**Hand-over after the visit to the water hygiene laboratory**

They measure pH, colour and turbidity of tap and pool water by hand, cup after cup. They want an enclosed bench autosampler: probes carried in X, Y and Z over a field of cups inside a clear cabinet, feeding their two instruments and rinsing between samples. It runs unattended. We expect to sell 30 a year.

**Must work with**
- 45 mL cups, 46.5 mm across the rim and 32 mm high; at least 40 per load
- pH electrode 12 x 168 mm, with a temperature reading beside it
- Bench pH meter and a photometer with flow cell (350 mm wide, 6.9 kg), both RS-232; 3 mm sample tube
- 10 L water carboy with tap, 6 mm hose; waste bottle under the bench

**Targets**
- Everything on a bench 1.8 m long and 0.8 m deep, under a cupboard at 900 mm
- No single lift over 40 kg (two people)
- 0.3 kg carried at the probes; 200 mm/s sideways, 50 mm/s up and down
- 150 N from a hand leaning on the horizontal travelling member or hitting the stop button, without damage
- No finger reaches moving parts with the doors shut; opening a door stops them
- Nothing over 24 V in the sampler; supply 100 to 240 V
- If power fails, the probes must not drop
- A tube that fails at night must not empty the carboy over the bench
- Splashes of chlorinated water and pH buffer, wiped down daily

**Money**
Build cost up to €7,000 without the instruments. Tooling up to €3,000 for the whole product.

**Our means**
A small equipment maker with lathes, mills, welding and assembly. Suppliers nearby do castings, plastic moulding and forming, sheet metal, printing, extrusions, routing, painting and circuit boards.

**Design reasoning**

**What the cups and probes demand**

Electrode, sample needle and temperature probe travel as one bundle, which reaches 14.5 mm from its centre. A cup is 42.8 mm wide inside at its foot, so 6.9 mm is left all round. A 40 mm well leaves 5.5 mm. Positioning to about a millimetre is enough, and steppers without encoders will do.

Two racks of 4 x 6 cups give 48 places at 55 x 57 mm pitch. A column of four wells stands beside them for parking, rinsing, buffer and drain. The last cup column lies 472.5 mm from the wells, so X travels 485 mm. Y travels 330 mm and Z 120 mm.

**An arm from the rear**

A table that moves the racks under a fixed head needs the rack's 396 mm in depth plus 285 mm of travel from the first row to the last. With a 148 mm drive housing and 40 mm of frame that is 869 mm, and the bench has 800. A bridge on two rails would fit, but its front rail lies between the racks and the doors, where hands and spills go. I choose a cantilever arm on a rear housing. The price is bending, so the arm's root gets most of the metal.

**What stays outside the cabinet**

The sampler and its cabinet come to about 38 kg by estimate. Widening the frame and panes by 350 mm to take in the photometer adds about 4 kg of profile and polycarbonate. Even with the photometer lifted in afterwards that makes about 42 kg, over the limit. So the photometer, pumps, console, carboy and power adapter stand beside a cabinet 720 x 620 x 780 mm. The pH meter sits on the housing's outer end.

**Holding up a hand on the arm**

The arm is a 6061 bar, 20 mm wide and 39 mm high under its rail. A 150 N hand at the front of the rail acts 388 mm from the table: 58 N m. Over 5,070 mm³ that is 11 MPa. Even if tapped holes took half the section, 23 MPa is far below yield. The bar itself bends 0.43 mm.

X runs on two 12 mm rails 80 mm apart, with two ball blocks on each. The arm's axis lies 104 mm left of the carriage's middle, so the front left block carries most: 37 + 416 + 186 = about 640 N, against a static rating of over 3 kN. The rails sit on a 100 x 50 x 6 mm box beam, against shoulders milled in one set-up.

Two uprights carry the beam. Three M4 screws hold each one through the base plate and a 20 x 30 mm side bar. The hand pulls the left one's rearmost screw with about 0.4 kN, and an M4 is tightened to some 2.5 kN. The rear M4 between beam and upright takes more, about 1.0 kN. The side bars run on to the cabinet's front and rear rails, so the station can be lifted by its frame.

**Driving the three axes**

At 200 mm/s a 4 mm lead screw would turn at 3,000 rpm, too fast for a stepper. A belt on a 20-tooth pulley moves 40 mm a turn and needs 300 rpm.

- X: about 5.3 kg moves. At 2 m/s² that takes 11 N, plus some 10 N of friction. The 0.45 N m motor gives 40 N at speed.
- Y: 2 kg needs about 9 N. The 0.25 N m motor gives 22 N. One 12 mm rail with a long block guides it.
- Z: slide and payload weigh 6.9 N, and the drive gives 45 N. A belt would load the motor with 44 mN m when power fails and would need a brake. The 4 mm lead screw passes on 4.4 mN m even without friction, against about 8 mN m of detent. So Z gets the screw and no brake.

**Probes that give way, racks that find their place**

One collar grips all three probes and only rests on its holder. A tip that strikes a rim lifts it with under 1 N. Each rack drops over three coned pins, one behind and two in front. Turned round, it stays 11 mm high and is seen at once.

**Keeping water where it belongs**

The racks stand in a formed PVC pan with a drain. With the racks and cups in, it holds almost 1.5 L, as much as 32 full cups. Each of the two pumps has a tray with a leak sensor beneath it. A normally closed valve lies between the carboy and the silicone tubes that it feeds, which wear. Any leak sensor stops the pumps and shuts this valve. Pan and trays are PVC and the wells PP, which stand chlorinated water and buffer.

Mains ends in a sealed 24 V adapter on the bench.

**Shutting in and stopping**

The right wall closes to within 3 mm of the housing, which runs out through it. Its slits for a ledge and a hose are 7 mm high, and a side bar backs the gap under the housing. Four door switches and the stop button lie in series with two force-guided relays, which cut all motor power.

**Making thirty a year within €3,000 of tooling**

An injection mould for the arm's nose alone could take the whole tooling budget, so the nose, head cap and belt clamps are printed from nylon powder. The pan and the sample pump's tray are vacuum-formed over simple tools. The cabinet is bought slot profile, sawn and tapped, with routed polycarbonate panes. Most covers are 1.5 mm 5052 sheet, laser-cut and, where needed, folded; it takes a bend radius of one thickness, where 6061-T6 would crack. Carriages and most plates are milled 6061. Guides, motors, pumps, valves, chains and connectors are bought.

**Leads and hoses**

Three cables share the X chain, and the head's cable goes on through the Y chain; both chains bend at about 48 mm. The electrode's lead and the sample tube arch freely over the racks to a post outside the right wall, away from the motor wires. The sampler's other outside leads unplug at panel sockets.

**Building and servicing**

The sampler is built up on its base, lowered into the open frame and screwed to both rails. Racks, walls, roof and doors follow. A service cover in the housing's front comes out through the doors and uncovers the circuit board. The X motor is reached behind the connector panel. The rear cover stays captive behind the rear pane.

**Check against the brief**

- Cups: met, 48 against 40. Every place is reached with at least 5 mm of sideways travel to spare.
- Instruments, electrode and rinsing: provided for; carry-over between samples to be tested.
- Bench: met, about 1.62 m of 1.8 m long and 0.72 m of 0.8 m deep with hoses and handles, 780 mm high under 900 mm.
- Lift: about 38 kg by estimate with the racks in and the pH meter off, which leaves little to spare; to be weighed. If it is over 40 kg, racks and doors must come off first.
- Payload and speeds: met by the sums above; to be tested.
- 150 N on the arm: the bar and the X guides hold by the sums above; the rest of the load path is to be tested. The nose may drop about 2.5 mm in all and the arm's cover 2 mm into a 4 mm gap; both are estimates to be tested. The stop button's 1.5 mm front is to be tested too.
- Fingers: met, the slits are 7 mm high and the standard test finger is 12 mm thick. Door stop: provided by the relay circuit; stopping time to be tested.
- 24 V and supply range: met, the adapter turns 100 to 240 V into 24 V outside the sampler.
- Power failure: met at rest by the detent sum. During a descent only friction stops the screw: to be tested with a worn nut, and if it runs on, Z needs a brake.
- Burst tube: met for the pump and valve tubes, whose trays' sensors shut the feed valve. **Missed** for the hose, coupling and filter between carboy and feed valve, which stay under water pressure. Closing the tap helps only between runs. Behind the feed valve, a split tube on the open bench is not sensed and loses water whenever that valve is open. Before release the feed valve must move to the carboy's tap, with a strainer inside the carboy to keep grit off its seat, and a leak on the bench must shut the valve. Still to be worked out are a joint by which the tap carries the valve with no hose between them, a way for the valve's lead out of the pump unit and past the hoses, and a sensor that a split anywhere along the bench tubes is sure to wet. The model has none of these changes yet: its feed valve still sits behind the hose, coupling and filter.
- Splashes: plastics and stainless rails chosen for it; to be tested. The splash plate, Z slide, arm bar, slot profile, door edging and ledges are drawn in bare aluminium and must be anodised.
- Build cost and tooling: not costed; suppliers' prices are needed for both. Printed and formed parts, bought profile and open-loop motors serve them.

Other weak spots: at the front end of Y the head passes 4.8 mm from the door handles' screw heads, but the front cups need 21 mm less travel. The drain well's hose falls only 5 mm to the wall; its emptying is to be tested. Without encoders, a lost step shows only at the next homing, so the controller must home at every rinse.

design.py (build123d, millimetres) builds the pieces and their assembly, and ends with product, the parts list, where each made piece names the folder of its shop programs. Its other words: bodies: what moves as one, the first standing still; joins: how the copies of a body hold; joints: a tree, each at 0 in the pose drawn; after: joints that move first; holds_by: the pair that keeps a setting, or hand, or load; stops: copies that meet at the end of a range; loops: pins that close a linkage; couples: gears, screws, belts and cables; cables: drawn only; order: each copy with the way it comes from, and how far; show: about six seconds of the product at work; beside: lies by the product; yearly: how many are made in a year; spec: the ratings, loads, sizes and flows of such a product; drives: what moves each axis; tools: tool points with their payload; unit: two parts of one bought reducer or screw. Part 1 of 5:

FILE: design.py
"""Enclosed XYZ water-sample station: a cantilever autosampler in a clear cabinet, with its pump unit, console and instruments."""

import math
from itertools import pairwise

from build123d import *


X, Y, Z = Vector(1, 0, 0), Vector(0, 1, 0), Vector(0, 0, 1)
CORNER = (Align.MIN, Align.MIN)
LOW = (Align.MIN, Align.MIN, Align.MIN)
UP = (Align.CENTER, Align.CENTER, Align.MIN)
DOWN = (Align.CENTER, Align.CENTER, Align.MAX)
CUT = Mode.SUBTRACT


def seat(point, z_dir=Z, x_dir=None):
    """Where a piece's origin lies, and which ways its z and x point."""
    return Location(Plane(origin=point, z_dir=z_dir, x_dir=x_dir))


def size(span):
    return span[1] - span[0]


def middle(span):
    return (span[0] + span[1]) / 2


def about(centre, pitch, count=2):
    """Evenly spaced places about a centre."""
    return [centre + pitch * (k - (count - 1) / 2) for k in range(count)]


# ---------------------------------------------------------------- Sizes
# Station coordinates: the origin is the cabinet's front left bottom corner. A pair is a span, from and to.

# Threads, ISO 261 coarse; clearance holes, ISO 273 medium
PITCH = {2.9: 1.3, 3: 0.5, 4: 0.7, 5: 0.8, 6: 1.0}
CLEARANCE = {2.9: 3.4, 3: 3.4, 4: 4.5, 5: 5.5}
COUNTERBORE = {2.9: 6, 3: 6, 4: 8, 5: 10}
TAPPING_PILOT, ACCESS_D = 2.3, 6.5  # an access hole passes a key
CAP, BUTTON, SUNK, TAPPING = "ISO4762", "ISO7380", "ISO10642", "TAPPING"
HEAD = {CAP: {3: (5.5, 3), 4: (7, 4), 5: (8.5, 5)}, BUTTON: {3: (5.7, 1.65), 4: (7.6, 2.2), 5: (9.5, 2.75)}, SUNK: {3: (6.72, 1.86), 4: (8.96, 2.48), 5: (11.2, 3.1)}, TAPPING: {2.9: (5.5, 2.4)}}
NUT = {3: (5.5, 2.4)}
CLINCH = {3: (4.2, 6.3, 1.5)}  # shank, body, height
LEAD_IN = 0.3
SHEET, BRACKET, SEAM = 1.5, 2, 0.5  # covers, brackets; the play beside a folded cover
BUFFER_D, BUFFER_H, OVERRUN, Y_OVERRUN = 8, 6, 3, 1  # buffers stand so far beyond the travel; those of Y stop the head short of the ledge and the doors

# Travels from the parked pose
X_RANGE, Y_RANGE, Z_RANGE = (-5, 480), (-19, 311), (-6, 114)

# Cabinet, of 20 x 20 profile with 6 slots
CAB_W, CAB_D, CAB_H, PROFILE = 720, 620, 780, 20
HALF = PROFILE / 2
SLOT = [(10, 3), (8, 3), (8, 5.5), (6.5, 5.5), (4, 3)]  # half of one slot, from the face to its floor
CORE_D, PROFILE_R, SLOT_NUT_L = 4.2, 1, 10
POST_L, WIDTH_RAIL_L, DEPTH_RAIL_L = CAB_H - 2 * PROFILE, CAB_W - 2 * PROFILE, CAB_D - 2 * PROFILE
CUBE_WALL, CUBE_BORE, CUBE_CAP_L = 2.2, 10.5, 4
PANE, PANE_LAP, PANE_CORNER, GASKET_GROOVE = 3, 3.5, 8, 4
GROMMET_Y, GROMMET_Z, GROMMET_HOLE, DRAIN_HOSE_D, DRAIN_HOSE_PITCH = 360, 74, 28, 11, 12
PAN_HOSE_Z, PAN_HOSE_HOLE = 34, 16  # the pan drains through the rear wall
WALL_NOTCHES, NOTCH_R = [((447, CAB_D), 344), ((549, CAB_D), 434)], 3.5  # span and height: the right wall closes to within 3 of the housing and the chain guard
WALL_SLIT, WALL_LEAD_Z, RINSE_HOSE_AT = (10, 7), 430, (443.5, 76)  # the ledge and the rinse hose pass a slit each, the probes' leads a grommet; no finger does
DOOR_GAP, DOOR_T, EDGING = 2, 4, (8, 15)  # with its edging a door bows 2 before its magnets let go
DOOR_X = (PROFILE + DOOR_GAP, CAB_W / 2 - DOOR_GAP / 2)
DOOR_Z = (PROFILE + DOOR_GAP, CAB_H - PROFILE - DOOR_GAP)
HINGE_X, HINGE_Z, HINGE_L, HINGE_LEAF, HINGE_T, KNUCKLE_D = 21, (215, 710), 45, 20, 3, 7
HINGE_DOOR_X, NUT_PITCH, DOOR_SWING = 33, 24, 158
BACKING = (14, 36, 4)
ANCHOR, ANCHOR_T, ANCHOR_PAD, ANCHOR_Y = (52, 60, 75), 3, (2, 45), (60, 100)  # foot, width, height; gel pad: thickness, height
CLIP, CLIP_EYE, DOOR_LEAD_AT = (10, 10, 6.5), 3.5, (594, 754)  # the door switches' lead runs up and along the left wall
HANDLE_OFF, HANDLE_Z, HANDLE_PITCH, HANDLE_H, HANDLE_D, HANDLE_THREAD = 42, 391, 90, 28, 11, 11
CATCH_OFF, LOW_CATCH, TOP_CATCH = 48, (42, 11, 14, NUT_PITCH), (67, 15, 10, 52)  # length, height, depth, pitch of the screws
CATCH_SLEEVE, STRIKE = (9, 5, 14), (30, 8, 1)  # the sleeve of a switch's lead: root, tip, length

# Base, pan and racks
HOUSING_X, HOUSING_Y, HOUSING_TOP = (118, 872), (450, 597), 341
BAR_X, BAR_Y, BAR_Z, BAR_W = (134, 688), (4, CAB_D - 4), (20, 50), 20  # the bars run from the front rail under the uprights onto the rear rail
BAR_PLAY, SILL_X = 1.5, [(PROFILE, BAR_X[0] - SLOT_NUT_L / 2), (BAR_X[0] + SLOT_NUT_L / 2, BAR_X[1] - SLOT_NUT_L / 2)]  # the rear wall makes way for them, and its lower gasket for their nuts
BAR_SCREW_Y, FOOT_Y, FOOT_D = about(228, 180, 3), (60, 570), 20
CROSS_Y, CROSS_H = (30, 42), 25
DECK_X, DECK_Y, BASE_T, BASE_RIM = (115, 698), 26, 6, 3
BASE_TOP = BAR_Z[1] + BASE_T
BASE_WINDOW, BASE_WINDOW_PITCH, BASE_WINDOW_X = (230, 160), (255, 180), 415
PAN_X, PAN_Y, PAN_T, PAN_H, PAN_DRAFT = (140, 698), (26, 438), 2, 16, 10
PAN_TOP = BASE_TOP + PAN_T
PAN_DRAIN_AT, PAN_DRAIN_DROP, DRAIN_LIP = (195, 140), 14, 2  # a drain stands 2 over its floor, so that the leak sensor is wetted first
RACK_X, RACK_Y, RACK_SIZE, RACK_INSET = (332, 575), 232.5, (234, 396), 4
RACK_FLOOR_T, RACK_TOP_T, RACK_SPACER_H, RACK_SPACER_D, RACK_POSTS = 4, 5, 15, 10, (106, 187)
COLUMNS, ROWS, COLUMN_PITCH, ROW_PITCH, POCKET_D = 4, 6, 55, 57, 47
RACK_PIN_D, RACK_PIN_HEAD, RACK_PIN_CONE, RACK_PIN_PLAY = 8, (14, 5), (2.5, 7), 0.4  # cone: tip, length; a rack finds its seat from 3 aside
RACK_KEY = [(0, RACK_POSTS[1]), *[(x, -RACK_POSTS[1]) for x in about(0, 110)]]  # one pin behind, two in front: a turned rack stays 11 high
CUP_D, CUP_FOOT_D, CUP_H, CUP_WALL = 46.5, 44, 32, 0.6
CUP_Z = PAN_TOP + RACK_FLOOR_T
PROBE_X, PROBE_Y = 185, 380
WELL_Y = [PROBE_Y - k * ROW_PITCH for k in range(4)]  # parking pot, rinse well, buffer pot, drain well
WELL_D, WELL_BORE, WELL_H, WELL_FLOOR, WELL_Z, WELL_EDGES = 50, 40, 60, 4, 62, (1, 0.5)
WELL_HOLDER, WELL_HOLDER_R, WELL_PLAY, WELL_SCREW_AT = (58, 249, 25), 4, 0.4, (14, 79)  # thumbscrew: in front of the axis, height
INLET_H, OVERFLOW_H, DRAIN_H = 16, 40, 17  # ports over the well's foot
INLET_SPIGOT, DRAIN_SPIGOT = (6, 2), (12, 8)  # shank, bore
LEAK_AT, LEAK_SENSOR = (156, 112), (14, 22, 11)

# Rear housing
FRONT = HOUSING_Y[0] + SHEET
END_T, TOP_T, UPRIGHT_T, UPRIGHT_X = 6, 4, 8, BAR_X
TOP_UNDER = HOUSING_TOP - TOP_T
END_X = (HOUSING_X[0] + END_T / 2, HOUSING_X[1] - END_T / 2)
BEAM_X, BEAM_W, BEAM_H, BEAM_WALL, BEAM_TOP = (HOUSING_X[0] + END_T, HOUSING_X[1] - END_T), 100, 50, 6, 310
DATUM_H, DATUM_W = 1, 3  # the seats of the X and Y rails are milled so deep, and leave a shoulder
BEAM_WEB, BEAM_UNDER = BEAM_WALL - DATUM_H, BEAM_TOP + DATUM_H - BEAM_H
BEAM_Y, WEB = HOUSING_Y[0] + BEAM_W / 2, BEAM_TOP - BEAM_WEB
BEAM_NOTCH_X, BEAM_NOTCH_W, BEAM_NOTCH_R = (182, 678), 84, 7  # outside this span the box is open below, for the uprights, the tensioner and the motor
UPRIGHT_SHOULDER, UPRIGHT_HEAD, UPRIGHT_WINDOW = 255, 80, (95, 150)
COVER_SCREW_Z, LIP = (75, 245), (6, 4.5)
RIB_NOTCH_X, RIB_NOTCH_Y, RIB_SLOT_Y = (127, 704), 460, (538, 556)  # the ribs of the carriage pass the top cover
COVER_POST_AT = (408, 591)  # carries the strip behind the slot
SERVICE_X, SERVICE_Z, SERVICE_LAP, SERVICE_SCREW_Z = (212, 682), (66, 256), (14, 10), (105, 215)  # a hatch before the board, reached through the doors
SHORT_LEDGE_X, LEDGE_TOP, LEDGE = (684, 860), 146, 10
CHAIN_NOTCH_X, CHAIN_NOTCH_Y, UPSTAND_X, UPSTAND_TOP = (450, 836), 555, 690, 372
SLOT_GUARD_X, SLOT_GUARD_Z = (706, HOUSING_X[1]), (295, TOP_UNDER)  # outside the cabinet, guards shut in the belt and the chain
GUARD_X, GUARD_Y, GUARD_TOP, GUARD_FOOT = (707, 845), 551.5, 432, (64, 18)
VENT, VENT_PITCH, VENT_X, VENT_Z = (4, 40), 12, (500, 780), (100, 215)
PANEL_AT, PANEL, PANEL_LAP = (525, 156), (114, 180), 10  # the connector panel covers a window through which the X motor comes out
RIGHT_SOCKETS = {"supply": (550, 100), "pump unit": (500, 100), "console": (500, 135), "photometer": (550, 135), "meter": (550, 170)}
LEFT_SOCKETS, POWER_SWITCH_AT = {"doors": (542, 110), "leak": (506, 110)}, (500, 170)
SOCKET_D, SOCKET_L, SOCKET_BACK, SOCKET_NUT, PLUG_D, PLUG_L, PLUG_THREAD = 16, 11, 12, (19, 3), 12, 40, 7  # M12 connectors to IEC 61076-2, mounted from behind by M16 x 1.5
GLAND_D, GLAND_HOLE, GLAND_H, GLAND_HEX, GLAND_NUT, HARNESS_D = 12, 12.3, 22, (15, 3.5), (17, 4), 6  # cable glands M12 x 1.5 to EN 62444
SUPPLY_AT, SUPPLY = (1011, 527), (72, 175, 35)  # it lies on the bench, so that no mains enters the station
BOARD_AT, BOARD, BOARD_HOLES, BOARD_LIFT = (560, 524), (190, 120, 1.6), (180, 110), 10
BASE_EARTH_AT, LUG_L = (712, 586), 16
LUG_T, LOCK_WASHER = 1, (8, 4.3, 0.5)  # DIN 6798 A 4.3: diameter, bore, thickness when tight
EARTH_GRIP = LUG_T + LOCK_WASHER[2]
SOCKETS = {  # on the board, from its middle
    "X motor": (-72, -50), "Y motor": (-46, -50), "head": (-19, -50), "pump unit": (42, -50), "X sensor": (-76, 50), "Y sensor": (-62, 50), "leak": (-24, 50), "doors": (-12, 50),
    "console": (29, 50), "meter": (48, 50), "photometer": (64, 50), "supply": (86, 20),
}

# Bought guides and drives. MGN12, MGN9: width, height, hole pitch, counterbore depth; blocks: length, width, top, holes along, across, hole depth
MGN12, MGN9 = (12, 8, 25, 4.5), (9, 6.5, 20, 3.5)
MGN12C, MGN12H, MGN9C = (34.7, 27, 13, 15, 20, 4), (45.4, 27, 13, 20, 20, 4), (28.9, 20, 10, 10, 15, 3.2)
NEMA17, NEMA14, PILOT_D, SHAFT_D, SHAFT_L = (42, 31), (35, 26), 22, 5, 24  # frame, hole square
PULLEY_TEETH, BELT_PITCH, PULLEY_D, FLANGE_D, BELT_BACK = 20, 2, 12.22, 16, 0.64  # GT2
BELT_TURN = PULLEY_TEETH * BELT_PITCH
BELT_SLIT, TOOTH_R, CLAMP_L = BELT_BACK + 0.2, 0.6, 26  # a clamp keys six teeth of each end of its belt
SENSOR, SENSOR_HOLES, SENSOR_EAR = (26, 8, 8), 19, 3

# Cable chains
LINK_PITCH, LINK_W, LINK_H, LINK_PLATE, LINK_PIN, LINK_TURN, CHAIN_PAD = 25, 38, 20, 2.4, 5, 30, 12
BEND_LINKS = 180 // LINK_TURN
CHAIN_SPAN = LINK_PITCH / math.sin(math.radians(LINK_TURN / 2))
FIXED_END_HOLES, MOVING_END_HOLE, MOVING_END_PITCH = (15, 25), 17, 16
X_CHAIN_START, X_CHAIN_RUNS = Vector(446, 576, 319), (3, 15)  # first pin; links before and after the bend
Y_CHAIN_START, Y_CHAIN_RUNS = Vector(70, 375, 341), (6, 7)
X_CHAIN_END = X_CHAIN_START + X * LINK_PITCH * (X_CHAIN_RUNS[0] - X_CHAIN_RUNS[1]) + Z * CHAIN_SPAN
Y_CHAIN_END = Y_CHAIN_START - Y * LINK_PITCH * (Y_CHAIN_RUNS[0] - Y_CHAIN_RUNS[1]) - Z * CHAIN_SPAN
SHELF_X, SHELF, SHELF_TOP = (400, 830), (45, 25, 3), X_CHAIN_START.Z - CHAIN_PAD

# X axis
X_RAIL_X, X_RAIL_Y, X_RAIL_HOLES = (126, 706), about(BEAM_Y, 80), 23
X_DATUM = (size(X_RAIL_Y) - MGN12[0]) / 2  # from the middle of the beam to each shoulder
X_MOTOR_X, X_MOTOR_L, X_IDLER_X, X_BELT_Y, X_BELT_W, X_BELT_Z = 800, 48, 162, 488, 9, BEAM_TOP + 1.5
TENSIONER_X, TENSIONER_W, TENSIONER_H, TENSION_SLOT = (144, 170), 16, 12, 6
X_CARRIAGE_X, X_CARRIAGE_Y, X_CARRIAGE_T = (138, 218), (444, 554), 8
X_CARRIAGE_Z = BEAM_TOP + MGN12C[2]
X_CARRIAGE_TOP = X_CARRIAGE_Z + X_CARRIAGE_T
X_BLOCK_X = about(middle(X_CARRIAGE_X), 42)
X_CLAMP_X, X_CLAMP_Y, X_CLAMP_H = 183, (475, 490), 12
X_SENSOR_AT, X_SENSOR_HOLE = (150, 509), 12  # its plug passes
X_BUFFER_Y, X_BUFFER_Z = 511, X_CARRIAGE_Z + X_CARRIAGE_T / 2
X_STOP_X0, X_STOP_T, X_STOP_Y, X_STOP_TUNNEL = X_CARRIAGE_X[1] + X_RANGE[1] + OVERRUN + BUFFER_H, 20, (458, 526), (22, 14)
RIB_T, CARRIAGE_LIP = 14, 2  # the table stands on two ribs; their four M5, 96 apart, keep the joint shut to 550 N m, against 70 from the arm and a hand on its nose
RIB_Y = (X_CARRIAGE_Y[0] + RIB_T / 2, X_CARRIAGE_Y[1] - RIB_T / 2)
LEAD_POST_X, LEAD_POST_Y, LEAD_POST_TOP, LEAD_POST_FOOT, LEAD_POST_W = (712, 732), 490, 412, (60, 8), 32  # it stands outside the wall
LEAD_WINDOW, LEAD_HOLE_X, LEAD_HOLE_D, LEAD_PITCH, LEAD_D = (22, 34), middle(LEAD_POST_X), 16, 7, 3  # a BNC plug passes the hole, and a split grommet then grips both leads

# Arm
TABLE_X, TABLE_Y, TABLE_Z = (60, X_CARRIAGE_X[1]), (X_CARRIAGE_Y[0], 553), (344, 356)
ARM_X, ARM_FRONT, ARM_TOP, ARM_LIP, ARM_CHANNEL_X, NOSE_R, NOSE_L, TAIL_T = (27.5, 88), 44, 428, 415, 58, 20, 22, 8
ARM_BAR_X, ARM_BAR_Y, ARM_BAR_Z = (64, 84), (50, 505), (353, 393)
TABLE_STEP_X, TABLE_EDGE_Z = ARM_BAR_X[1] + SEAM, middle((TABLE_Z[0], ARM_BAR_Z[0]))  # the bar lies in a milled step
ARM_AXIS_X = middle(ARM_BAR_X)
ARM_BOLT_Y, ARM_DOWELS, DOWEL_D, DOWEL_L, DOWEL_FIT = (452, 465, 485, 498), [(68, 458.5), (80, 491.5)], 3, 12, 2.98
ROOT_DOWELS = [(middle(X_CARRIAGE_X), y) for y in RIB_Y]  # they keep Y square to X, within 0.2 at the front row
NOSE_TONGUE, NOSE_SHOULDER = 10, (4, 8)  # the tongue carries the cover, and the shoulder rests on the bar
ARM_SPACER_Y, ARM_SPACER_Z = (110, 290, 473), 361
ARM_CABLE_AT, ARM_CABLE_NOTCH = (35, 428), 30  # open, so that the cover comes off past the cable
TAIL_WINDOW, TAIL_WINDOW_Z = (46, 18), 413
ROOT_TOP, CHEEK_T, HORN, ROOT_X0 = 404, 12, (22, 418), 89
X_BRACKET_SHELF = (108, 140)
# Y axis
Y_RAIL_Y, Y_RAIL_Z, Y_RAIL_HOLES = (56, 436), ARM_BAR_Z[1] - DATUM_H, 15
Y_MOTOR_Y, Y_MOTOR_L, Y_IDLER_Y, Y_BELT_X, Y_BELT_W, Y_BELT_Z = 529, 34, 75, 50, 6, 380
Y_PLATE_Y, Y_PLATE_H, Y_PLATE_T, Y_PLATE_SCREW_Y = (478, 551), 44, 4, (485, 497)
Y_CARRIAGE_X, Y_CARRIAGE_Y, Y_CARRIAGE_T = (41, 100), (370, 414), 6
Y_CARRIAGE_Z = Y_RAIL_Z + MGN12H[2]
Y_CARRIAGE_TOP = Y_CARRIAGE_Z + Y_CARRIAGE_T
Y_CLAMP_X, Y_CLAMP_Y, Y_CLAMP_H = (41, 53), 398, 24
Y_SENSOR_AT = (426, 386)  # the belt clamp keeps it covered until the rear buffer is squeezed
Y_STOP_Y0, Y_STOP_T, Y_BUFFER_Z = Y_CARRIAGE_Y[1] - Y_RANGE[0] + Y_OVERRUN + BUFFER_H, 10, Y_CARRIAGE_Z + Y_CARRIAGE_T / 2
NOSE_PAD_Y, NOSE_PAD_W = Y_CARRIAGE_Y[0] - Y_RANGE[1] - Y_OVERRUN - BUFFER_H, 10  # the front buffer's seat
IDLER_SPACER = (8, ARM_BAR_X[0] - Y_BELT_X - 1.5, 4.2)  # diameter, length, bore

# Head
HEAD_PLATE_X, HEAD_PLATE_Y, HEAD_PLATE_Z, HEAD_PLATE_NOSE = (92, 100), (322, 414), (139, Y_CARRIAGE_Z), (36, 7)
HEAD_FACE = HEAD_PLATE_X[1]
UPPER_COVER, LOWER_COVER = (160, 358, (299, Y_CARRIAGE_TOP)), (162, 350, (HEAD_PLATE_Z[0], 298))  # right face, front face, heights
COVER_FOOT, COVER_SLOT_W, COVER_SLOT_Z = 15, 27, (178, 324)
HEAD_TOP, CAP_R, CAP_SPIGOT, CAP_WALL, CAP_BOSS = 432, 9, 12, 4, (14, 8)
HEAD_CABLE_AT, SHORT_LEAD_AT, LOOP_X, LOOP_D = (405, 272), (142, 370), 126, 4  # the transmitter's lead rolls at a radius of 8 diameters
GLAND_WELL, GLAND_WELL_WALL = 19, 3  # the gland that grips it is sunk in the cap
Y_BRACKET_Y, Y_BRACKET_FOOT, Y_BRACKET_WEB = (332, 424), 28, 62
# Z axis
Z_RAIL_Z, Z_RAIL_HOLES, Z_BLOCK_Z = (150, 310), 8, 174
Z_SCREW_X, Z_SCREW_D, Z_SCREW_L, Z_LEAD, Z_MOTOR_L = 134, 8, 160, 4, 28
Z_NUT_D, Z_NUT_L, Z_NUT_FLANGE, Z_NUT_HOLES = 10.2, 15, (22, 3.5), 16
FLAG = (20, 38)  # lies between block and slide, and passes 2 over the sensors
SLIDE_X, SLIDE_W, SLIDE_Z, SLIDE_BACK, TONGUE_T = (HEAD_FACE + MGN9C[2] + SHEET, 164), 24, (160, 204), 6, 14
SPLASH_T = 6
Z_MOUNT_Z0, Z_MOUNT = SLIDE_Z[1] + Z_RANGE[1] + OVERRUN + BUFFER_H, (56, 41, 8)
Z_MOTOR_Z = Z_MOUNT_Z0 + Z_MOUNT[2]
Z_SENSORS = [(PROBE_Y - 17, 163), (PROBE_Y + 17, 294)]  # they switch 5 and 4 before the ends of the travel
TERMINAL, TERMINAL_AT, TERMINAL_HOLES = (40, 16, 12), (386, 382), 32
# Probes
PROBE_BAR_X, PROBE_BAR_W, PROBE_BAR_Z = (SLIDE_X[1], 172), 32, (138, 343)
HOLDER_L, HOLDER_Y, HOLDER_Z, GUIDE_Z, HOLDER_SCREW_Y = 30, (362, 396), (204, 222), (138, 146), (369, 381)
ELECTRODE_AT, NEEDLE_AT, THERMOMETER_AT, TIP_Z = (188, 372), (193, 389), (181, 389), 76
ELECTRODE_D, ELECTRODE_L, ELECTRODE_CAP, ELECTRODE_BORE, NEEDLE_D = 12, 168, (16, 35), 12.2, 3
COLLAR_X, COLLAR_Y, COLLAR_Z, THUMBSCREW = (175, 200), (360, 395), (HOLDER_Z[1], 238), (3, 10)
FERRULE_THREAD, FERRULE_SEAT, FERRULE_GAP, NEEDLE_BORE = (6, 8), 11, 2, 3.5  # flat-bottomed M6 ports: the ferrule seats while the hexagon is 2 clear
FERRULE_NUT_Z, FERRULE_NUT_H = COLLAR_Z[1] + FERRULE_GAP, 16
PROBE_BOX, PROBE_BOX_Y, PROBE_BOX_HOLES, PROBE_PLUG = (24, 18, 38), 405, 24, (8, 30)  # M8 plug to IEC 61076-2-104: thread, length

# Pump unit, console and instruments
UNIT_X, UNIT_Y, UNIT_Z = (724, 864), (20, 330), (15, 183)
UNIT_MID, UNIT_SEAM, UNIT_FLANGE = middle(UNIT_X), (85, 88), 20
HOOD_HEM, HOOD_LAP = 38, 15  # the hood ends 38 over the floor
UNIT_INNER = (UNIT_X[0] + SHEET, UNIT_X[1] - SHEET)
WINDOW_X, WINDOW_Z, WINDOW_LAP, WINDOW_T, WINDOW_KNOB = (742, 836), (97, 167), 5, 2, 6
PUMP_PANEL_Y, PUMP_PANEL_FLANGE = 72, 38
TRAY_X, TRAY_Y, TRAY_Z = (728, 860), (24, PUMP_PANEL_Y), (UNIT_SEAM[1] + 2 * SHEET, 101)  # catches what a split pump tube loses
TRAY_FLOOR, TRAY_DRAIN_AT, TRAY_DRAIN, TRAY_LEAK_AT, TRAY_LEAD_Z = TRAY_Z[0] + PAN_T, (808, 50), (8, 1, 83), (741, 48), 114  # pipe: diameter, wall, length
SAMPLE_PUMP_AT, RINSE_PUMP_AT = (786, 134), (768, 130)
PUMP_D, PUMP_H, PUMP_TRACK, PUMP_EARS, PUMP_HOLE, PUMP_MOTOR_L = 58, 20, 46, 70, (43, 43, 6), 40  # the head covers the whole hole
PUMP_TUBE_D, PUMP_TUBE_BORE, PUMP_TUBE_UP, PUMP_ROLLER_D, PUMP_ROLLERS, PUMP_PORT = 5, 3, 10.5, 14, 3, 36
TUBE_HOLE_X, SIDE_HOLE_Y, SMALL_GROMMET = 846, 130, (10, 6)  # grommet: hole, bore
STOP_AT, STOP_D, STOP_HOLE, ROCKER_AT, ROCKER_HOLE = (782, 54), 36, 22.5, (826, 59), (19.2, 12.9)
VALVE_AT, VALVE_D, VALVE_EARS, UNIT_GLAND_AT, UNIT_TERMINAL_AT = (820, 52), 25, 36, (846, 166), (770, 230)  # the gland lies above all that is wet
VALVE_HEAD, FEED_VALVE_X, FEED_TEE = (18, 24), 842, (8, 16)  # head: diameter, height; tee: body, branch
REAR_TRAY_Y, REAR_TRAY_H, REAR_TRAY_WALL, REAR_TRAY_LIP, REAR_TRAY_R = (312, 388), 12, 3, 12, 6  # holds 70 mL under the rinse pump and both valves
REAR_LEAK_AT = (742, 370)
VALVE_TUBE, VALVE_TUBE_UP = (3.2, 1.6, 50), (10, 18)  # soft silicone: diameter, bore, length; the water's tube and the sample's
PUSH_IN, UNION_COLLAR = (7, 12, 9), 3  # socket for the hard 3 mm tube: diameter, length, depth
CONSOLE_X, CONSOLE_Y, CONSOLE_FEET, CONSOLE_FRONT_H, CONSOLE_SLOPE = (738, 864), (92, 232), 5, 52, 20
CONSOLE_Z = UNIT_Z[1] + CONSOLE_FEET
CONSOLE_REAR_H = CONSOLE_FRONT_H + size(CONSOLE_Y) * math.tan(math.radians(CONSOLE_SLOPE))
CONSOLE_FLANGE, TOUCH, TOUCH_HOLE, DISPLAY, DISPLAY_AT = 16, (108, 128), (92, 108), (46, 18), (804, 216)
CONSOLE_TERMINAL_Y, CONSOLE_LEAD_D = 180, 4  # a gland grips the console's lead, which branches here to the panel and the counter
METER_AT, METER_LEAN, METER_FACE, METER_BACK, METER_T = Vector(820, 468, 345), 35, (172, 136), (140, 100), 26
METER_SCREEN, METER_SCREEN_UP, METER_BRACKET, METER_HOLES = (104, 50), 26, (80, 76, 80), (50, 58)  # bracket: width, leaning part, foot
PHOTOMETER_AT, PHOTOMETER_FOOT = (1263, 436), 46
PHOTOMETER_ROWS = [(-156, 330, 50, 104), (-80, 348, 66, 140), (0, 350, 80, 150), (80, 350, 90, 152), (156, 338, 94, 146)]  # y, width, height of the crease, height
PHOTOMETER_SHOULDER, PHOTOMETER_BASE = 24, (316, 294)
LID_SEAM, FOOT_SEAM, SEAM_GROOVE = [(-170, -100), (-40, -41), (-40, 170)], 21, (1.5, 1)  # groove: width, depth
POD_AT, POD, POD_TILT = (80, 68, 172), (140, 124, 26), 22
POD_SCREEN, NOSE_X, NOSE_Y, NOSE_FACE, NOSE_SCREEN, NOSE_SCREEN_Z = (116, 100, 1), -100, -160, (84, 104), (62, 30, 1), 91
NOSE_VENT, NOSE_VENT_Z = (58, 20, 6), about(42, 15, 3)
CARBOY_AT, CARBOY_D, CARBOY_SHOULDER, CARBOY_NECK, CARBOY_CAP, CARBOY_H, CARBOY_WALL = (1290, 130), 224, 250, 112, (128, 50), 385, 2
CARBOY_TURN, CARBOY_CAP_DISH, TAP_Z, TAP_REACH, TAP_D = -80, (96, 1.5), 56, 130, 26
CARBOY_GUSSET, CARBOY_GUSSET_PITCH, CARBOY_RIM, TAP_COLLAR = (40, 72, 8), 82, (132, 5), (52, 18, 10)  # gusset: reach, drop, thickness; collar: place, diameter, length
HOSE_D, HOSE_BORE, FITTING_D, COUPLING_AT, COUPLING_L = 9, 6, 14, (1126, 46), 44
FILTER_AT, FILTER_FOOT, FILTER_BOWL, FILTER_PORT = (1066, 322), (42, 16), (38, 76), 26  # diameter, height; the reach of its ports
TUBE_TEE_AT, TUBE_TEE_L, TUBE_TEE_D = (935, 352), 30, 8  # joins the valve's two tubes


# ---------------------------------------------------------------- Seats of the pieces
def spots(points, out):
    return [seat(p, out) for p in points]


CORNERS = [Vector(x, y, z) for z in (HALF, CAB_H - HALF) for y in (HALF, CAB_D - HALF) for x in (HALF, CAB_W - HALF)]


def inward(corner):
    """The three ways from a corner of the cabinet along its rails."""
    return [axis * math.copysign(1, whole / 2 - corner.dot(axis)) for axis, whole in ((X, CAB_W), (Y, CAB_D), (Z, CAB_H))]


CUBE_SEATS = [seat(c, w, u if u.cross(v).dot(w) > 0 else v) for c in CORNERS for u, v, w in [inward(c)]]
CUBE_CAPS = [(k, seat(c - way * HALF, -way)) for k, c in enumerate(CORNERS, 1) for way in inward(c) if way.Z < 1]  # the cube, and each face of it that is seen
POST_STARTS = [c + Z * HALF for c in CORNERS[:4]]
WIDTH_STARTS = [c + X * HALF for c in CORNERS[::2]]  # bottom front, bottom rear, top front, top rear
DEPTH_STARTS = [c + Y * HALF for c in CORNERS if c.Y == HALF]  # bottom left, bottom right, top left, top right
POST_GASKETS = [seat(POST_STARTS[k], Z, way) for k, way in ((0, Y), (1, Y), (2, -Y), (3, -Y), (2, X), (3, -X))]
WIDTH_GASKETS = [seat(WIDTH_STARTS[k], X, way) for k, way in ((3, -Z), (2, Y), (3, -Y))]
SILL_GASKETS = [seat((xs[0], CAB_D - HALF, HALF), X, Z) for xs in SILL_X]
DEPTH_GASKETS = [seat(DEPTH_STARTS[k], Y, way) for k, way in ((0, Z), (1, Z), (2, -Z), (3, -Z), (2, X), (3, -X))]
SIDE_WALL_SEATS = [seat((x - PANE / 2, CAB_D / 2, CAB_H / 2), X, Y) for x in (HALF, CAB_W - HALF)]
REAR_WALL_SEAT = seat((CAB_W / 2, CAB_D - HALF + PANE / 2, CAB_H / 2), -Y, X)
DRAIN_GROMMET_SEAT = seat((PAN_DRAIN_AT[0], CAB_D - HALF, PAN_HOSE_Z), Y)
ROOF_SEAT = Pos(CAB_W / 2, CAB_D / 2, CAB_H - HALF - PANE / 2)

SIDES = {"left door": 1, "right door": -1}


def side(x, way):
    """x on the left door, or its mirror image on the right one."""
    return CAB_W / 2 + way * (x - CAB_W / 2)


DOOR_SEATS = [seat((side(DOOR_X[0], w), DOOR_T / 2 * (1 + w), DOOR_Z[0]), -Y * w, X * w) for w in SIDES.values()]
EDGING_SEATS = [Pos(side(DOOR_X[1] - EDGING[0] / 2, w), -EDGING[1] / 2, DOOR_Z[0]) for w in SIDES.values()]
HINGE_SEATS = [seat((side(HINGE_X, w), -KNUCKLE_D / 2, z), Z * w, X * w) for w in SIDES.values() for z in HINGE_Z]
BACKING_SEATS = [seat((side(HINGE_DOOR_X, w), DOOR_T, z), Y, X) for w in SIDES.values() for z in HINGE_Z]
HANDLE_SEATS = [seat((x, 0, HANDLE_Z), -Y, Z) for x in about(CAB_W / 2, 2 * HANDLE_OFF)]
CATCH_X = about(CAB_W / 2, 2 * CATCH_OFF)
LOW_CATCH_SEATS = [Pos(x, HALF, PROFILE) for x in CATCH_X]
TOP_CATCH_SEATS = [seat((x, HALF, CAB_H - PROFILE), -Z, way) for x, way in zip(CATCH_X, (-X, X))]
STRIKE_SEATS = [seat((x, DOOR_T, z), Y, X) for x in CATCH_X for z in (PROFILE + 7, CAB_H - PROFILE - 8)]
DOUBLE_NUT_SEATS = [*[seat((side(HALF, w), 0, z), -Y, Z) for w in SIDES.values() for z in HINGE_Z], *LOW_CATCH_SEATS]
CATCH_NUT_SEATS = [s * Pos(x, 0, 0) for s in TOP_CATCH_SEATS for x in about(0, TOP_CATCH[3])]
ANCHOR_SEATS = [seat((x, y, 0), Z, way) for x, y, way in zip((0, UNIT_INNER[1]), ANCHOR_Y, (-X, X))]
DOOR_LEAD_X = HALF + PANE / 2 + CLIP_EYE
CLIP_SEATS = [*[seat((HALF + PANE / 2, DOOR_LEAD_AT[0], z), X, Z) for z in (200, 440, 680)], *[seat((HALF + PANE / 2, y, DOOR_LEAD_AT[1]), X, Y) for y in (70, 300, 530)]]

BAR_SEATS = [Pos(x, BAR_Y[0], BAR_Z[0]) for x in BAR_X]
BAR_NUT_SEATS = [Pos(x, y, PROFILE) for y in (HALF, CAB_D - HALF) for x in BAR_X]
CROSS_SEAT = Pos(middle(BAR_X), middle(CROSS_Y), BAR_Z[1])
BASE_SEAT = Pos(DECK_X[0], DECK_Y, BAR_Z[1])
PAN_SEAT = Pos(middle(PAN_X), middle(PAN_Y), BASE_TOP)
RACK_FLOOR_SEATS = [Pos(x, RACK_Y, PAN_TOP) for x in RACK_X]
RACK_TOP_SEATS = [Pos(x, RACK_Y, CUP_Z + RACK_SPACER_H) for x in RACK_X]
RACK_POSTS_AT = [(x, y) for r in RACK_X for x in about(r, 2 * RACK_POSTS[0]) for y in about(RACK_Y, RACK_POSTS[1], 3)]
RACK_PINS = [Pos(r + x, RACK_Y + y, BASE_TOP) for r in RACK_X for x, y in RACK_KEY]
PAN_DRAIN_SEAT = Pos(*PAN_DRAIN_AT, BASE_TOP)
CUPS_AT = [(x, y) for r in RACK_X for x in about(r, COLUMN_PITCH, COLUMNS) for y in about(RACK_Y, ROW_PITCH, ROWS)]
WELL_HOLDER_SEAT = Pos(PROBE_X, (WELL_Y[0] + WELL_Y[-1]) / 2, PAN_TOP)
PORT_X = PROBE_X - WELL_D / 2
WELL_SCREW_X = PROBE_X - math.sqrt((WELL_D / 2) ** 2 - (WELL_SCREW_AT[0] - THUMBSCREW[0] / 2) ** 2)  # where its tip meets the well
WELL_SCREW_SEATS = [seat((WELL_SCREW_X, y - WELL_SCREW_AT[0], WELL_SCREW_AT[1]), -X) for y in WELL_Y[1::2]]
WELL_KEYS = [(y, spigot[0] + 2 + WELL_PLAY, WELL_Z + h) for y, spigot, h in zip(WELL_Y[1::2], (INLET_SPIGOT, DRAIN_SPIGOT), (INLET_H, DRAIN_H))]  # slots for the barbs' collars: place, width, axis

END_SEATS = [seat((x - END_T / 2, FRONT, BASE_TOP), X, Y) for x in END_X]
UPRIGHT_SEATS = [seat((x - UPRIGHT_T / 2, FRONT, BASE_TOP), X, Y) for x in UPRIGHT_X]
BEAM_SEAT = Pos(BEAM_X[0], BEAM_Y, BEAM_TOP)
FRONT_COVER_SEAT = seat((HOUSING_X[0], FRONT, BASE_TOP), -Y, X)
REAR_COVER_SEAT = seat((HOUSING_X[0], HOUSING_Y[1] + SHEET, BASE_TOP), -Y, X)
TOP_COVER_SEAT = Pos(HOUSING_X[0], HOUSING_Y[0], TOP_UNDER)
SLOT_GUARD_SEAT = seat((SLOT_GUARD_X[0], HOUSING_Y[0], SLOT_GUARD_Z[0]), -Y, X)
CHAIN_GUARD_SEAT = Pos(GUARD_X[0], GUARD_Y, HOUSING_TOP)
SERVICE_SEAT = seat((middle(SERVICE_X), HOUSING_Y[0], middle(SERVICE_Z)), -Y, X)
LEDGE_SEAT, SHORT_LEDGE_SEAT = Pos(SERVICE_X[0], HOUSING_Y[0] - SHEET, LEDGE_TOP), Pos(SHORT_LEDGE_X[0], HOUSING_Y[0], LEDGE_TOP)
SHELF_SEAT = Pos(SHELF_X[0], BEAM_Y + BEAM_W / 2, SHELF_TOP)
COVER_POST_SEAT = Pos(*COVER_POST_AT, SHELF_TOP)
PANEL_SEAT = seat((HOUSING_X[1], *PANEL_AT), X, Y)
POWER_SWITCH_SEAT = seat((HOUSING_X[1] + SHEET, *POWER_SWITCH_AT), X, Y)
SOCKET_SEATS = {**{name: seat((HOUSING_X[1], *p), X, Y) for name, p in RIGHT_SOCKETS.items()}, **{name: seat((BEAM_X[0], *p), -X, Y) for name, p in LEFT_SOCKETS.items()}}
SIGNAL_SEATS = list(SOCKET_SEATS.values())[2:]
SOCKET_NUT_SEATS = [s * Pos(0, 0, END_T if name in LEFT_SOCKETS else SHEET) for name, s in SOCKET_SEATS.items()]
SUPPLY_SEAT = Pos(*SUPPLY_AT, 0)
EARTH_SEAT = Pos(*BASE_EARTH_AT, BASE_TOP)
BOARD_SEAT = Pos(*BOARD_AT, BASE_TOP + BOARD_LIFT)
BOARD_POSTS = [(x, y) for x in about(BOARD_AT[0], BOARD_HOLES[0] / 2, 3) for y in about(BOARD_AT[1], BOARD_HOLES[1])]

X_RAIL_SEATS = [Pos(middle(X_RAIL_X), y, BEAM_TOP) for y in X_RAIL_Y]
X_BLOCK_SEATS = [Pos(x, y, BEAM_TOP) for y in X_RAIL_Y for x in X_BLOCK_X]
X_MOTOR_SEAT = Pos(X_MOTOR_X, X_BELT_Y, WEB)
X_PULLEY_SEAT = Pos(X_MOTOR_X, X_BELT_Y, X_BELT_Z)
X_IDLER_SEAT = Pos(X_IDLER_X, X_BELT_Y, X_BELT_Z)
TENSIONER_SEAT = Pos(TENSIONER_X[0], X_BELT_Y, WEB)
X_CARRIAGE_SEAT = Pos(X_CARRIAGE_X[0], X_CARRIAGE_Y[0], X_CARRIAGE_Z)
X_CLAMP_SEAT = Pos(X_CLAMP_X, X_BELT_Y, X_CARRIAGE_Z)
X_STOP_SEAT = seat((X_STOP_X0, X_STOP_Y[0], BEAM_TOP), X, Y)
LEAD_POST_SEAT = seat((LEAD_POST_X[0], LEAD_POST_Y, HOUSING_TOP), X, Y)
LEAD_GROMMET_SEATS = [Pos(LEAD_HOLE_X, LEAD_POST_Y, LEAD_POST_TOP), seat((CAB_W - HALF + PANE / 2, LEAD_POST_Y, WALL_LEAD_Z), X, -Z)]

TABLE_SEAT = Pos(TABLE_X[0], TABLE_Y[0], TABLE_Z[0])
ARM_BAR_SEAT = Pos(ARM_AXIS_X, ARM_BAR_Y[0], ARM_BAR_Z[0])
ARM_COVER_SEAT = Pos(ARM_X[0], ARM_FRONT + NOSE_L, ARM_BAR_Z[0])
NOSE_SEAT = Pos(ARM_X[0], ARM_FRONT, ARM_BAR_Z[0])
TAIL_SEAT = seat((ARM_X[0], TABLE_Y[1] + TAIL_T, TABLE_Z[0]), -Y, X)
CHEEK_SEAT = seat((TABLE_X[1] - CHEEK_T, TABLE_Y[0], TABLE_Z[1]), X, Y)
ROOT_COVER_SEAT = Pos(ROOT_X0, TABLE_Y[0], TABLE_Z[0])
X_BRACKET_SEAT = Pos(ROOT_X0, TABLE_Y[1], TABLE_Z[0])
DOWELS = [Pos(x, y, joint - DOWEL_L / 2) for places, joint in ((ARM_DOWELS, ARM_BAR_Z[0]), (ROOT_DOWELS, TABLE_Z[0])) for x, y in places]
ARM_SPACERS = spots([(ARM_BAR_X[0], y, ARM_SPACER_Z) for y in ARM_SPACER_Y], -X)
Y_RAIL_SEAT = seat((ARM_AXIS_X, middle(Y_RAIL_Y), Y_RAIL_Z), Z, Y)
Y_BLOCK_SEAT = seat((ARM_AXIS_X, middle(Y_CARRIAGE_Y), Y_RAIL_Z), Z, Y)
Y_MOTOR_SEAT = seat((ARM_BAR_X[0], Y_MOTOR_Y, Y_BELT_Z), -X, Z)
Y_PLATE_SEAT = seat((ARM_BAR_X[0] - Y_PLATE_T, Y_MOTOR_Y, Y_BELT_Z), X, Y)
Y_PULLEY_SEAT = seat((Y_BELT_X - Y_BELT_W, Y_MOTOR_Y, Y_BELT_Z), X, Z)
Y_IDLER_SEAT = seat((Y_BELT_X, Y_IDLER_Y, Y_BELT_Z), -X, Y)
Y_CARRIAGE_SEAT = Pos(Y_CARRIAGE_X[0], Y_CARRIAGE_Y[0], Y_CARRIAGE_Z)
Y_CLAMP_SEAT = Pos(Y_CLAMP_X[0], Y_CLAMP_Y, Y_CARRIAGE_Z)
Y_STOP_SEAT = Pos(ARM_BAR_X[0], Y_STOP_Y0, Y_RAIL_Z)

HEAD_PLATE_SEAT = seat((HEAD_PLATE_X[0], HEAD_PLATE_Y[0], HEAD_PLATE_Z[0]), X, Y)
UPPER_COVER_SEAT, LOWER_COVER_SEAT = [Pos(HEAD_FACE, PROBE_Y, c[2][0]) for c in (UPPER_COVER, LOWER_COVER)]
HEAD_CAP_SEAT = Pos(HEAD_FACE, UPPER_COVER[1], Y_CARRIAGE_TOP)
HEAD_GLAND_SEAT = Pos(LOOP_X, PROBE_Y, HEAD_TOP - GLAND_H)
Y_BRACKET_SEAT = Pos(HEAD_PLATE_X[0], Y_BRACKET_Y[0], Y_CHAIN_END.Z - CHAIN_PAD)
SPLASH_SEAT = Pos(HEAD_FACE, LOWER_COVER[1] + 2, HEAD_PLATE_Z[0])
Z_RAIL_SEAT = seat((HEAD_FACE, PROBE_Y, middle(Z_RAIL_Z)), X, Z)
Z_BLOCK_SEAT = seat((HEAD_FACE, PROBE_Y, Z_BLOCK_Z), X, Z)
FLAG_SEAT = Z_BLOCK_SEAT * Pos(0, 0, MGN9C[2])
Z_MOUNT_SEAT = Pos(HEAD_FACE, PROBE_Y, Z_MOUNT_Z0)
Z_MOTOR_SEAT = seat((Z_SCREW_X, PROBE_Y, Z_MOTOR_Z), -Z, X)
Z_NUT_SEAT = Pos(Z_SCREW_X, PROBE_Y, SLIDE_Z[1])
SLIDE_SEAT = Pos(SLIDE_X[0], PROBE_Y, SLIDE_Z[1])
TERMINAL_SEAT = seat((HEAD_FACE, *TERMINAL_AT), X, Y)
PROBE_BAR_SEAT = seat((PROBE_BAR_X[0], PROBE_Y, PROBE_BAR_Z[0]), X, Y)
HOLDER_SEAT, GUIDE_SEAT = [Pos(PROBE_BAR_X[1], HOLDER_Y[0], z[0]) for z in (HOLDER_Z, GUIDE_Z)]
COLLAR_SEAT = Pos(COLLAR_X[0], COLLAR_Y[0], COLLAR_Z[0])
THUMBSCREW_SEATS = [seat((ELECTRODE_AT[0], ELECTRODE_AT[1] - ELECTRODE_D / 2, middle(COLLAR_Z)), -Y), *WELL_SCREW_SEATS]
PROBE_BOX_SEAT = Pos(PROBE_BAR_X[1], PROBE_BOX_Y, PROBE_BAR_Z[1] - PROBE_BOX[2] / 2)
PROBE_PLUG_SEAT = PROBE_BOX_SEAT * Pos(PROBE_BOX[0] / 2, 0, PROBE_BOX[2] / 2)
SENSOR_SEATS = [Pos(*X_SENSOR_AT, BEAM_TOP), seat((ARM_BAR_X[0], *Y_SENSOR_AT), -X, Y), *[seat((HEAD_FACE, y, z), X, Z) for y, z in Z_SENSORS]]
BUFFER_SEATS = [
    seat((BEAM_X[0], X_BUFFER_Y, X_BUFFER_Z), -X), seat((X_STOP_X0, X_BUFFER_Y, X_BUFFER_Z), X),
    seat((ARM_AXIS_X, NOSE_PAD_Y, Y_BUFFER_Z), -Y), seat((ARM_AXIS_X, Y_STOP_Y0, Y_BUFFER_Z), Y),
    seat((SLIDE_X[0] + SLIDE_BACK / 2, PROBE_Y, HEAD_PLATE_Z[0] + SPLASH_T), -Z), seat((SLIDE_X[0] + 5, PROBE_Y, Z_MOUNT_Z0), Z),
]

UNIT_SEAT = Pos(UNIT_MID, UNIT_Y[0], UNIT_Z[0])
BEZEL_SEAT = Pos(UNIT_MID, UNIT_Y[0], UNIT_SEAM[1])
PUMP_PANEL_SEAT = Pos(UNIT_MID, PUMP_PANEL_Y, UNIT_SEAM[1])
WINDOW_SEAT = seat((middle(WINDOW_X), UNIT_Y[0] + SHEET, middle(WINDOW_Z)), Y, X)
PUMP_SEATS = [seat((SAMPLE_PUMP_AT[0], PUMP_PANEL_Y, SAMPLE_PUMP_AT[1]), -Y, X), seat((RINSE_PUMP_AT[0], UNIT_Y[1], RINSE_PUMP_AT[1]), Y, X)]
VALVE_SEAT = seat((VALVE_AT[0], UNIT_Y[1], VALVE_AT[1]), Y, Z)
PUMP_Z, RINSE_Z = about(SAMPLE_PUMP_AT[1], PUMP_TRACK - PUMP_TUBE_D), about(RINSE_PUMP_AT[1], PUMP_TRACK - PUMP_TUBE_D)
FEED_VALVE_SEAT = seat((FEED_VALVE_X, UNIT_Y[1], RINSE_Z[0]), Y, Z)
PUMP_ENDS = [s * seat((PUMP_PORT, y, PUMP_TUBE_UP), X) for s in PUMP_SEATS for y in about(0, PUMP_TRACK - PUMP_TUBE_D)]  # sample out and in, rinse water out and in
FEED_TEE_SEAT = seat(PUMP_ENDS[3].position, X, -Z)
VALVE_TUBE_SEATS = [VALVE_SEAT * seat((0, 0, up), Y) for up in VALVE_TUBE_UP]
VALVE_ENDS = [seat(s.position + way * VALVE_TUBE[2] / 2, way) for s in VALVE_TUBE_SEATS for way in (-X, X)]
TRAY_SEAT = Pos(middle(TRAY_X), middle(TRAY_Y), TRAY_Z[0])
TRAY_DRAIN_SEAT = Pos(*TRAY_DRAIN_AT, TRAY_FLOOR + DRAIN_LIP - TRAY_DRAIN[2])
REAR_TRAY_SEAT = Pos(UNIT_X[0], REAR_TRAY_Y[0], UNIT_Z[0] - REAR_TRAY_H)
LEAK_SEATS = [Pos(*LEAK_AT, PAN_TOP), Pos(*TRAY_LEAK_AT, TRAY_FLOOR), Pos(*REAR_LEAK_AT, UNIT_Z[0] - REAR_TRAY_H + REAR_TRAY_WALL)]

UNIT_TERMINAL_SEAT = Pos(*UNIT_TERMINAL_AT, UNIT_Z[0] + SHEET)
UNIT_GLAND_SEAT = seat((UNIT_GLAND_AT[0], UNIT_Y[1], UNIT_GLAND_AT[1]), Y)
CONSOLE_SEAT = Pos(middle(CONSOLE_X), CONSOLE_Y[0], CONSOLE_Z)
TOUCH_SEAT = Pos(middle(CONSOLE_X), middle(CONSOLE_Y), CONSOLE_Z + (CONSOLE_FRONT_H + CONSOLE_REAR_H) / 2) * Rot(CONSOLE_SLOPE, 0, 0)
DISPLAY_SEAT = seat((DISPLAY_AT[0], CONSOLE_Y[0], DISPLAY_AT[1]), -Y, X)
CONSOLE_TERMINAL_SEAT = Pos(middle(CONSOLE_X), CONSOLE_TERMINAL_Y, CONSOLE_Z + SHEET)
CONSOLE_GLAND_SEAT = seat((middle(CONSOLE_X), CONSOLE_Y[1], CONSOLE_Z + 35), Y)
GROMMET_SEATS = [seat((SHORT_LEAD_AT[0], UPPER_COVER[1] + SHEET / 2, SHORT_LEAD_AT[1]), -Y),
                 *spots([(UNIT_X[1] - SHEET / 2, SIDE_HOLE_Y, z) for z in PUMP_Z], X), *spots([(TUBE_HOLE_X, PUMP_PANEL_Y + SHEET / 2, z) for z in PUMP_Z], -Y),
                 seat((TRAY_LEAK_AT[0], PUMP_PANEL_Y + SHEET / 2, TRAY_LEAD_Z), -Y), seat((REAR_LEAK_AT[0], UNIT_Y[1] - SHEET / 2, UNIT_GLAND_AT[1]), Y)]
METER_SEAT = Pos(METER_AT) * Rot(90 - METER_LEAN, 0, 0)  # the middle of the lower edge of its back
METER_BRACKET_SEAT = Pos(METER_AT.X, METER_AT.Y - (METER_AT.Z - HOUSING_TOP) * math.tan(math.radians(METER_LEAN)), HOUSING_TOP)
PHOTOMETER_SEAT = Pos(*PHOTOMETER_AT, PHOTOMETER_FOOT)
TAP_SEAT = Pos(CARBOY_AT[0], CARBOY_AT[1] - TAP_REACH, TAP_Z)


# ---------------------------------------------------------------- Fasteners
# On the moving links, in the pulleys and in the chains' ends, machine screws go in with medium threadlocker.
class Fasteners:
    """Like fasteners that go in together. A place's z points out of the work; copies are numbered through all sets of one name."""

    sets = []

    def __init__(self, name, bought, places, body):
        first = len(Fasteners.all(name)) + 1
        self.name, self.bought, self.places, self.body = name, bought, places, body
        self.copies = [f"{name}-{first + k}" for k in range(len(places))]
        Fasteners.sets.append(self)

    @staticmethod
    def all(name):
        return [place for s in Fasteners.sets if s.name == name for place in s.places]


class Screws(Fasteners):
    """Each place is the middle of the face that bears on the work."""

    def __init__(self, standard, d, length, places, body="frame"):
        self.standard, self.d, self.length = standard, d, length
        thread = f"{d}x{length}" if standard == TAPPING else f"M{d}x{length}"
        kind = {CAP: "Cap", BUTTON: "Button", SUNK: "Countersunk", TAPPING: "Tapping"}[standard]
        super().__init__(f"{kind} screw {thread}", f"{standard} {thread}", places, body)


class Nuts(Fasteners):
    """Plain or self-clinching nuts on a set of screws, behind a grip."""

    def __init__(self, screws, grip, clinch=True):
        self.d, self.length = screws.d, 0
        name, standard = ("Clinch nut", "CLINCH") if clinch else ("Nut", "ISO4032")
        super().__init__(f"{name} M{screws.d}", f"{standard} M{screws.d}", [p * Pos(0, 0, -grip) * Rot(180, 0, 0) for p in screws.places], screws.body)


def on(seats, points, flip=False):
    """Places given in a piece's own coordinates."""
    return [s * Pos(*p) * Rot(180 * flip, 0, 0) for s in seats for p in points]


def square(along, across, z):
    return [(x, y, z) for x in about(0, along) for y in about(0, across)]


def rail_screws(rail, holes, every=1):
    return [(x, 0, rail[1] - rail[3]) for k, x in enumerate(about(0, rail[2], holes)) if k % every == 0 or k == holes - 1]


# Cabinet
FRAME_SCREWS = Screws(BUTTON, 5, 12, [seat(c + way * (HALF - CUBE_WALL), -way) for c in CORNERS for way in inward(c)])
HINGE_POST_SCREWS = Screws(BUTTON, 4, 8, spots([(side(HALF, w), -HINGE_T, z) for w in SIDES.values() for h in HINGE_Z for z in about(h, NUT_PITCH)], -Y))
HINGE_DOOR_SCREWS = [Screws(BUTTON, 4, 12, spots([(side(HINGE_DOOR_X, w), -HINGE_T, z) for h in HINGE_Z for z in about(h, NUT_PITCH)], -Y), door) for door, w in SIDES.items()]
HANDLE_SCREWS = [Screws(BUTTON, 4, 12, on([s], [(x, 0, -DOOR_T) for x in about(0, HANDLE_PITCH)], flip=True), door) for door, s in zip(SIDES, HANDLE_SEATS)]
LOW_CATCH_SCREWS = Screws(BUTTON, 4, 16, on(LOW_CATCH_SEATS, [(x, 0, LOW_CATCH[1]) for x in about(0, NUT_PITCH)]))
TOP_CATCH_SCREWS = Screws(CAP, 4, 20, on(CATCH_NUT_SEATS, [(0, 0, TOP_CATCH[1])]))
# Base and racks
BAR_RAIL_SCREWS = Screws(CAP, 4, 25, on(BAR_NUT_SEATS, [(0, 0, 20)]))
BAR_SCREWS = Screws(SUNK, 5, 16, spots([(x, y, BASE_TOP) for x in BAR_X for y in BAR_SCREW_Y], Z))
CROSS_SCREWS = Screws(SUNK, 5, 16, spots([(x, middle(CROSS_Y), BASE_TOP) for x in about(middle(BAR_X), 400)], Z))
FEET = spots([(x, y, BAR_Z[0]) for x in BAR_X for y in FOOT_Y], -Z)
RACK_FLOOR_SCREWS = Screws(SUNK, 3, 10, spots([(x, y, PAN_TOP) for x, y in RACK_POSTS_AT], -Z))
RACK_TOP_SCREWS = Screws(BUTTON, 3, 12, spots([(x, y, CUP_Z + RACK_SPACER_H + RACK_TOP_T) for x, y in RACK_POSTS_AT], Z))
# Housing
END_SCREWS = Screws(SUNK, 3, 12, spots([(x, y, BAR_Z[1]) for x in END_X for y in about(525, 50, 3)], -Z))
UPRIGHT_SCREWS = Screws(CAP, 4, 40, spots([(x, y, BAR_Z[0] + 6) for x in UPRIGHT_X for y in (464, 524, 585)], -Z))  # through bar and base; a hand on the arm's nose pulls the last with 0.4 kN, of 2.5 preload
BEAM_SCREWS = Screws(SUNK, 4, 16, spots([(x, y, BEAM_TOP) for x in UPRIGHT_X for y in about(BEAM_Y, 50)], Z))
COVER_SCREW_X = (END_X[0], UPRIGHT_X[1], END_X[1])
FRONT_COVER_SCREWS = Screws(BUTTON, 3, 8, spots([(x, HOUSING_Y[0], z) for x in COVER_SCREW_X for z in COVER_SCREW_Z], -Y))
REAR_COVER_SCREWS = Screws(BUTTON, 3, 8, spots([(x, HOUSING_Y[1] + SHEET, z) for x in COVER_SCREW_X for z in COVER_SCREW_Z], Y))
TOP_COVER_SCREWS = Screws(BUTTON, 3, 10, spots([(x, y, HOUSING_TOP) for x in END_X for y in (470, 580)], Z))
COVER_POST_SCREW = Screws(BUTTON, 3, 8, [Pos(*COVER_POST_AT, HOUSING_TOP)])
SLOT_GUARD_SCREWS = Screws(BUTTON, 3, 6, on([SLOT_GUARD_SEAT], [(x, 6, SHEET) for x in about(size(SLOT_GUARD_X) / 2, 120)]))
CHAIN_GUARD_SCREWS = Screws(BUTTON, 4, 6, on([CHAIN_GUARD_SEAT], [*[(x, 7 - GUARD_FOOT[1], SHEET) for x in about(GUARD_FOOT[0] / 2, 34)], (size(GUARD_X) + GUARD_FOOT[1] / 2, 26, SHEET)]))
SERVICE_SCREWS = Screws(BUTTON, 3, 6, spots([(x, HOUSING_Y[0] - SHEET, z) for x in about(middle(SERVICE_X), size(SERVICE_X) - SERVICE_LAP[0]) for z in SERVICE_SCREW_Z], -Y))
LEDGE_SCREWS = Screws(BUTTON, 3, 6, spots([(x, HOUSING_Y[0] - 2 * SHEET, LEDGE_TOP - 6) for x in about(middle(SERVICE_X), 200, 3)], -Y))
SHORT_LEDGE_SCREWS = Screws(BUTTON, 3, 6, spots([(x, HOUSING_Y[0] - SHEET, LEDGE_TOP - 6) for x in about(middle(SHORT_LEDGE_X), 100)], -Y))
SERVICE_NUTS, LEDGE_NUTS, SHORT_LEDGE_NUTS = [Nuts(screws, 2 * SHEET) for screws in (SERVICE_SCREWS, LEDGE_SCREWS, SHORT_LEDGE_SCREWS)]
PANEL_SCREWS = Screws(BUTTON, 3, 6, on([PANEL_SEAT], square(PANEL[0] - PANEL_LAP, 120, SHEET)))
SHELF_SCREWS = Screws(CAP, 4, 8, spots([(x, BEAM_Y + BEAM_W / 2 + SHELF[2], SHELF_TOP - 16) for x in (460, 620, 740)], Y))
BOARD_SPACERS = spots([(x, y, BASE_TOP) for x, y in BOARD_POSTS], Z)
BOARD_SCREWS = Screws(BUTTON, 3, 6, spots([(x, y, BASE_TOP + BOARD_LIFT + BOARD[2]) for x, y in BOARD_POSTS], Z))
EARTH_SCREW = Screws(BUTTON, 4, 6, on([EARTH_SEAT], [(0, 0, EARTH_GRIP)]))
# X axis
X_RAIL_SCREWS = Screws(CAP, 3, 8, on(X_RAIL_SEATS, rail_screws(MGN12, X_RAIL_HOLES)))
X_MOTOR_SCREWS = Screws(CAP, 3, 8, on([X_MOTOR_SEAT], square(NEMA17[1], NEMA17[1], BEAM_WEB)))
X_IDLER_SCREW = Screws(BUTTON, 4, 25, on([X_IDLER_SEAT], [(0, 0, X_BELT_W - 0.5)]))
JACK_SCREW = Screws(CAP, 4, 20, spots([(UPRIGHT_X[0] - UPRIGHT_T / 2, X_BELT_Y, WEB - TENSIONER_H / 2)], -X))
X_STOP_SCREWS = Screws(CAP, 4, 12, spots([(X_STOP_X0 + X_STOP_T / 2, y, WEB) for y in (468, 512)], -Z))
LEAD_POST_SCREWS = Screws(BUTTON, 3, 16, spots([(LEAD_HOLE_X, y, HOUSING_TOP + LEAD_POST_FOOT[1]) for y in about(LEAD_POST_Y, 48)], Z))
X_BLOCK_SCREWS = Screws(CAP, 3, 8, on(X_BLOCK_SEATS, square(*MGN12C[3:5], MGN12C[2] + X_CARRIAGE_T - 3.2)), "arm")
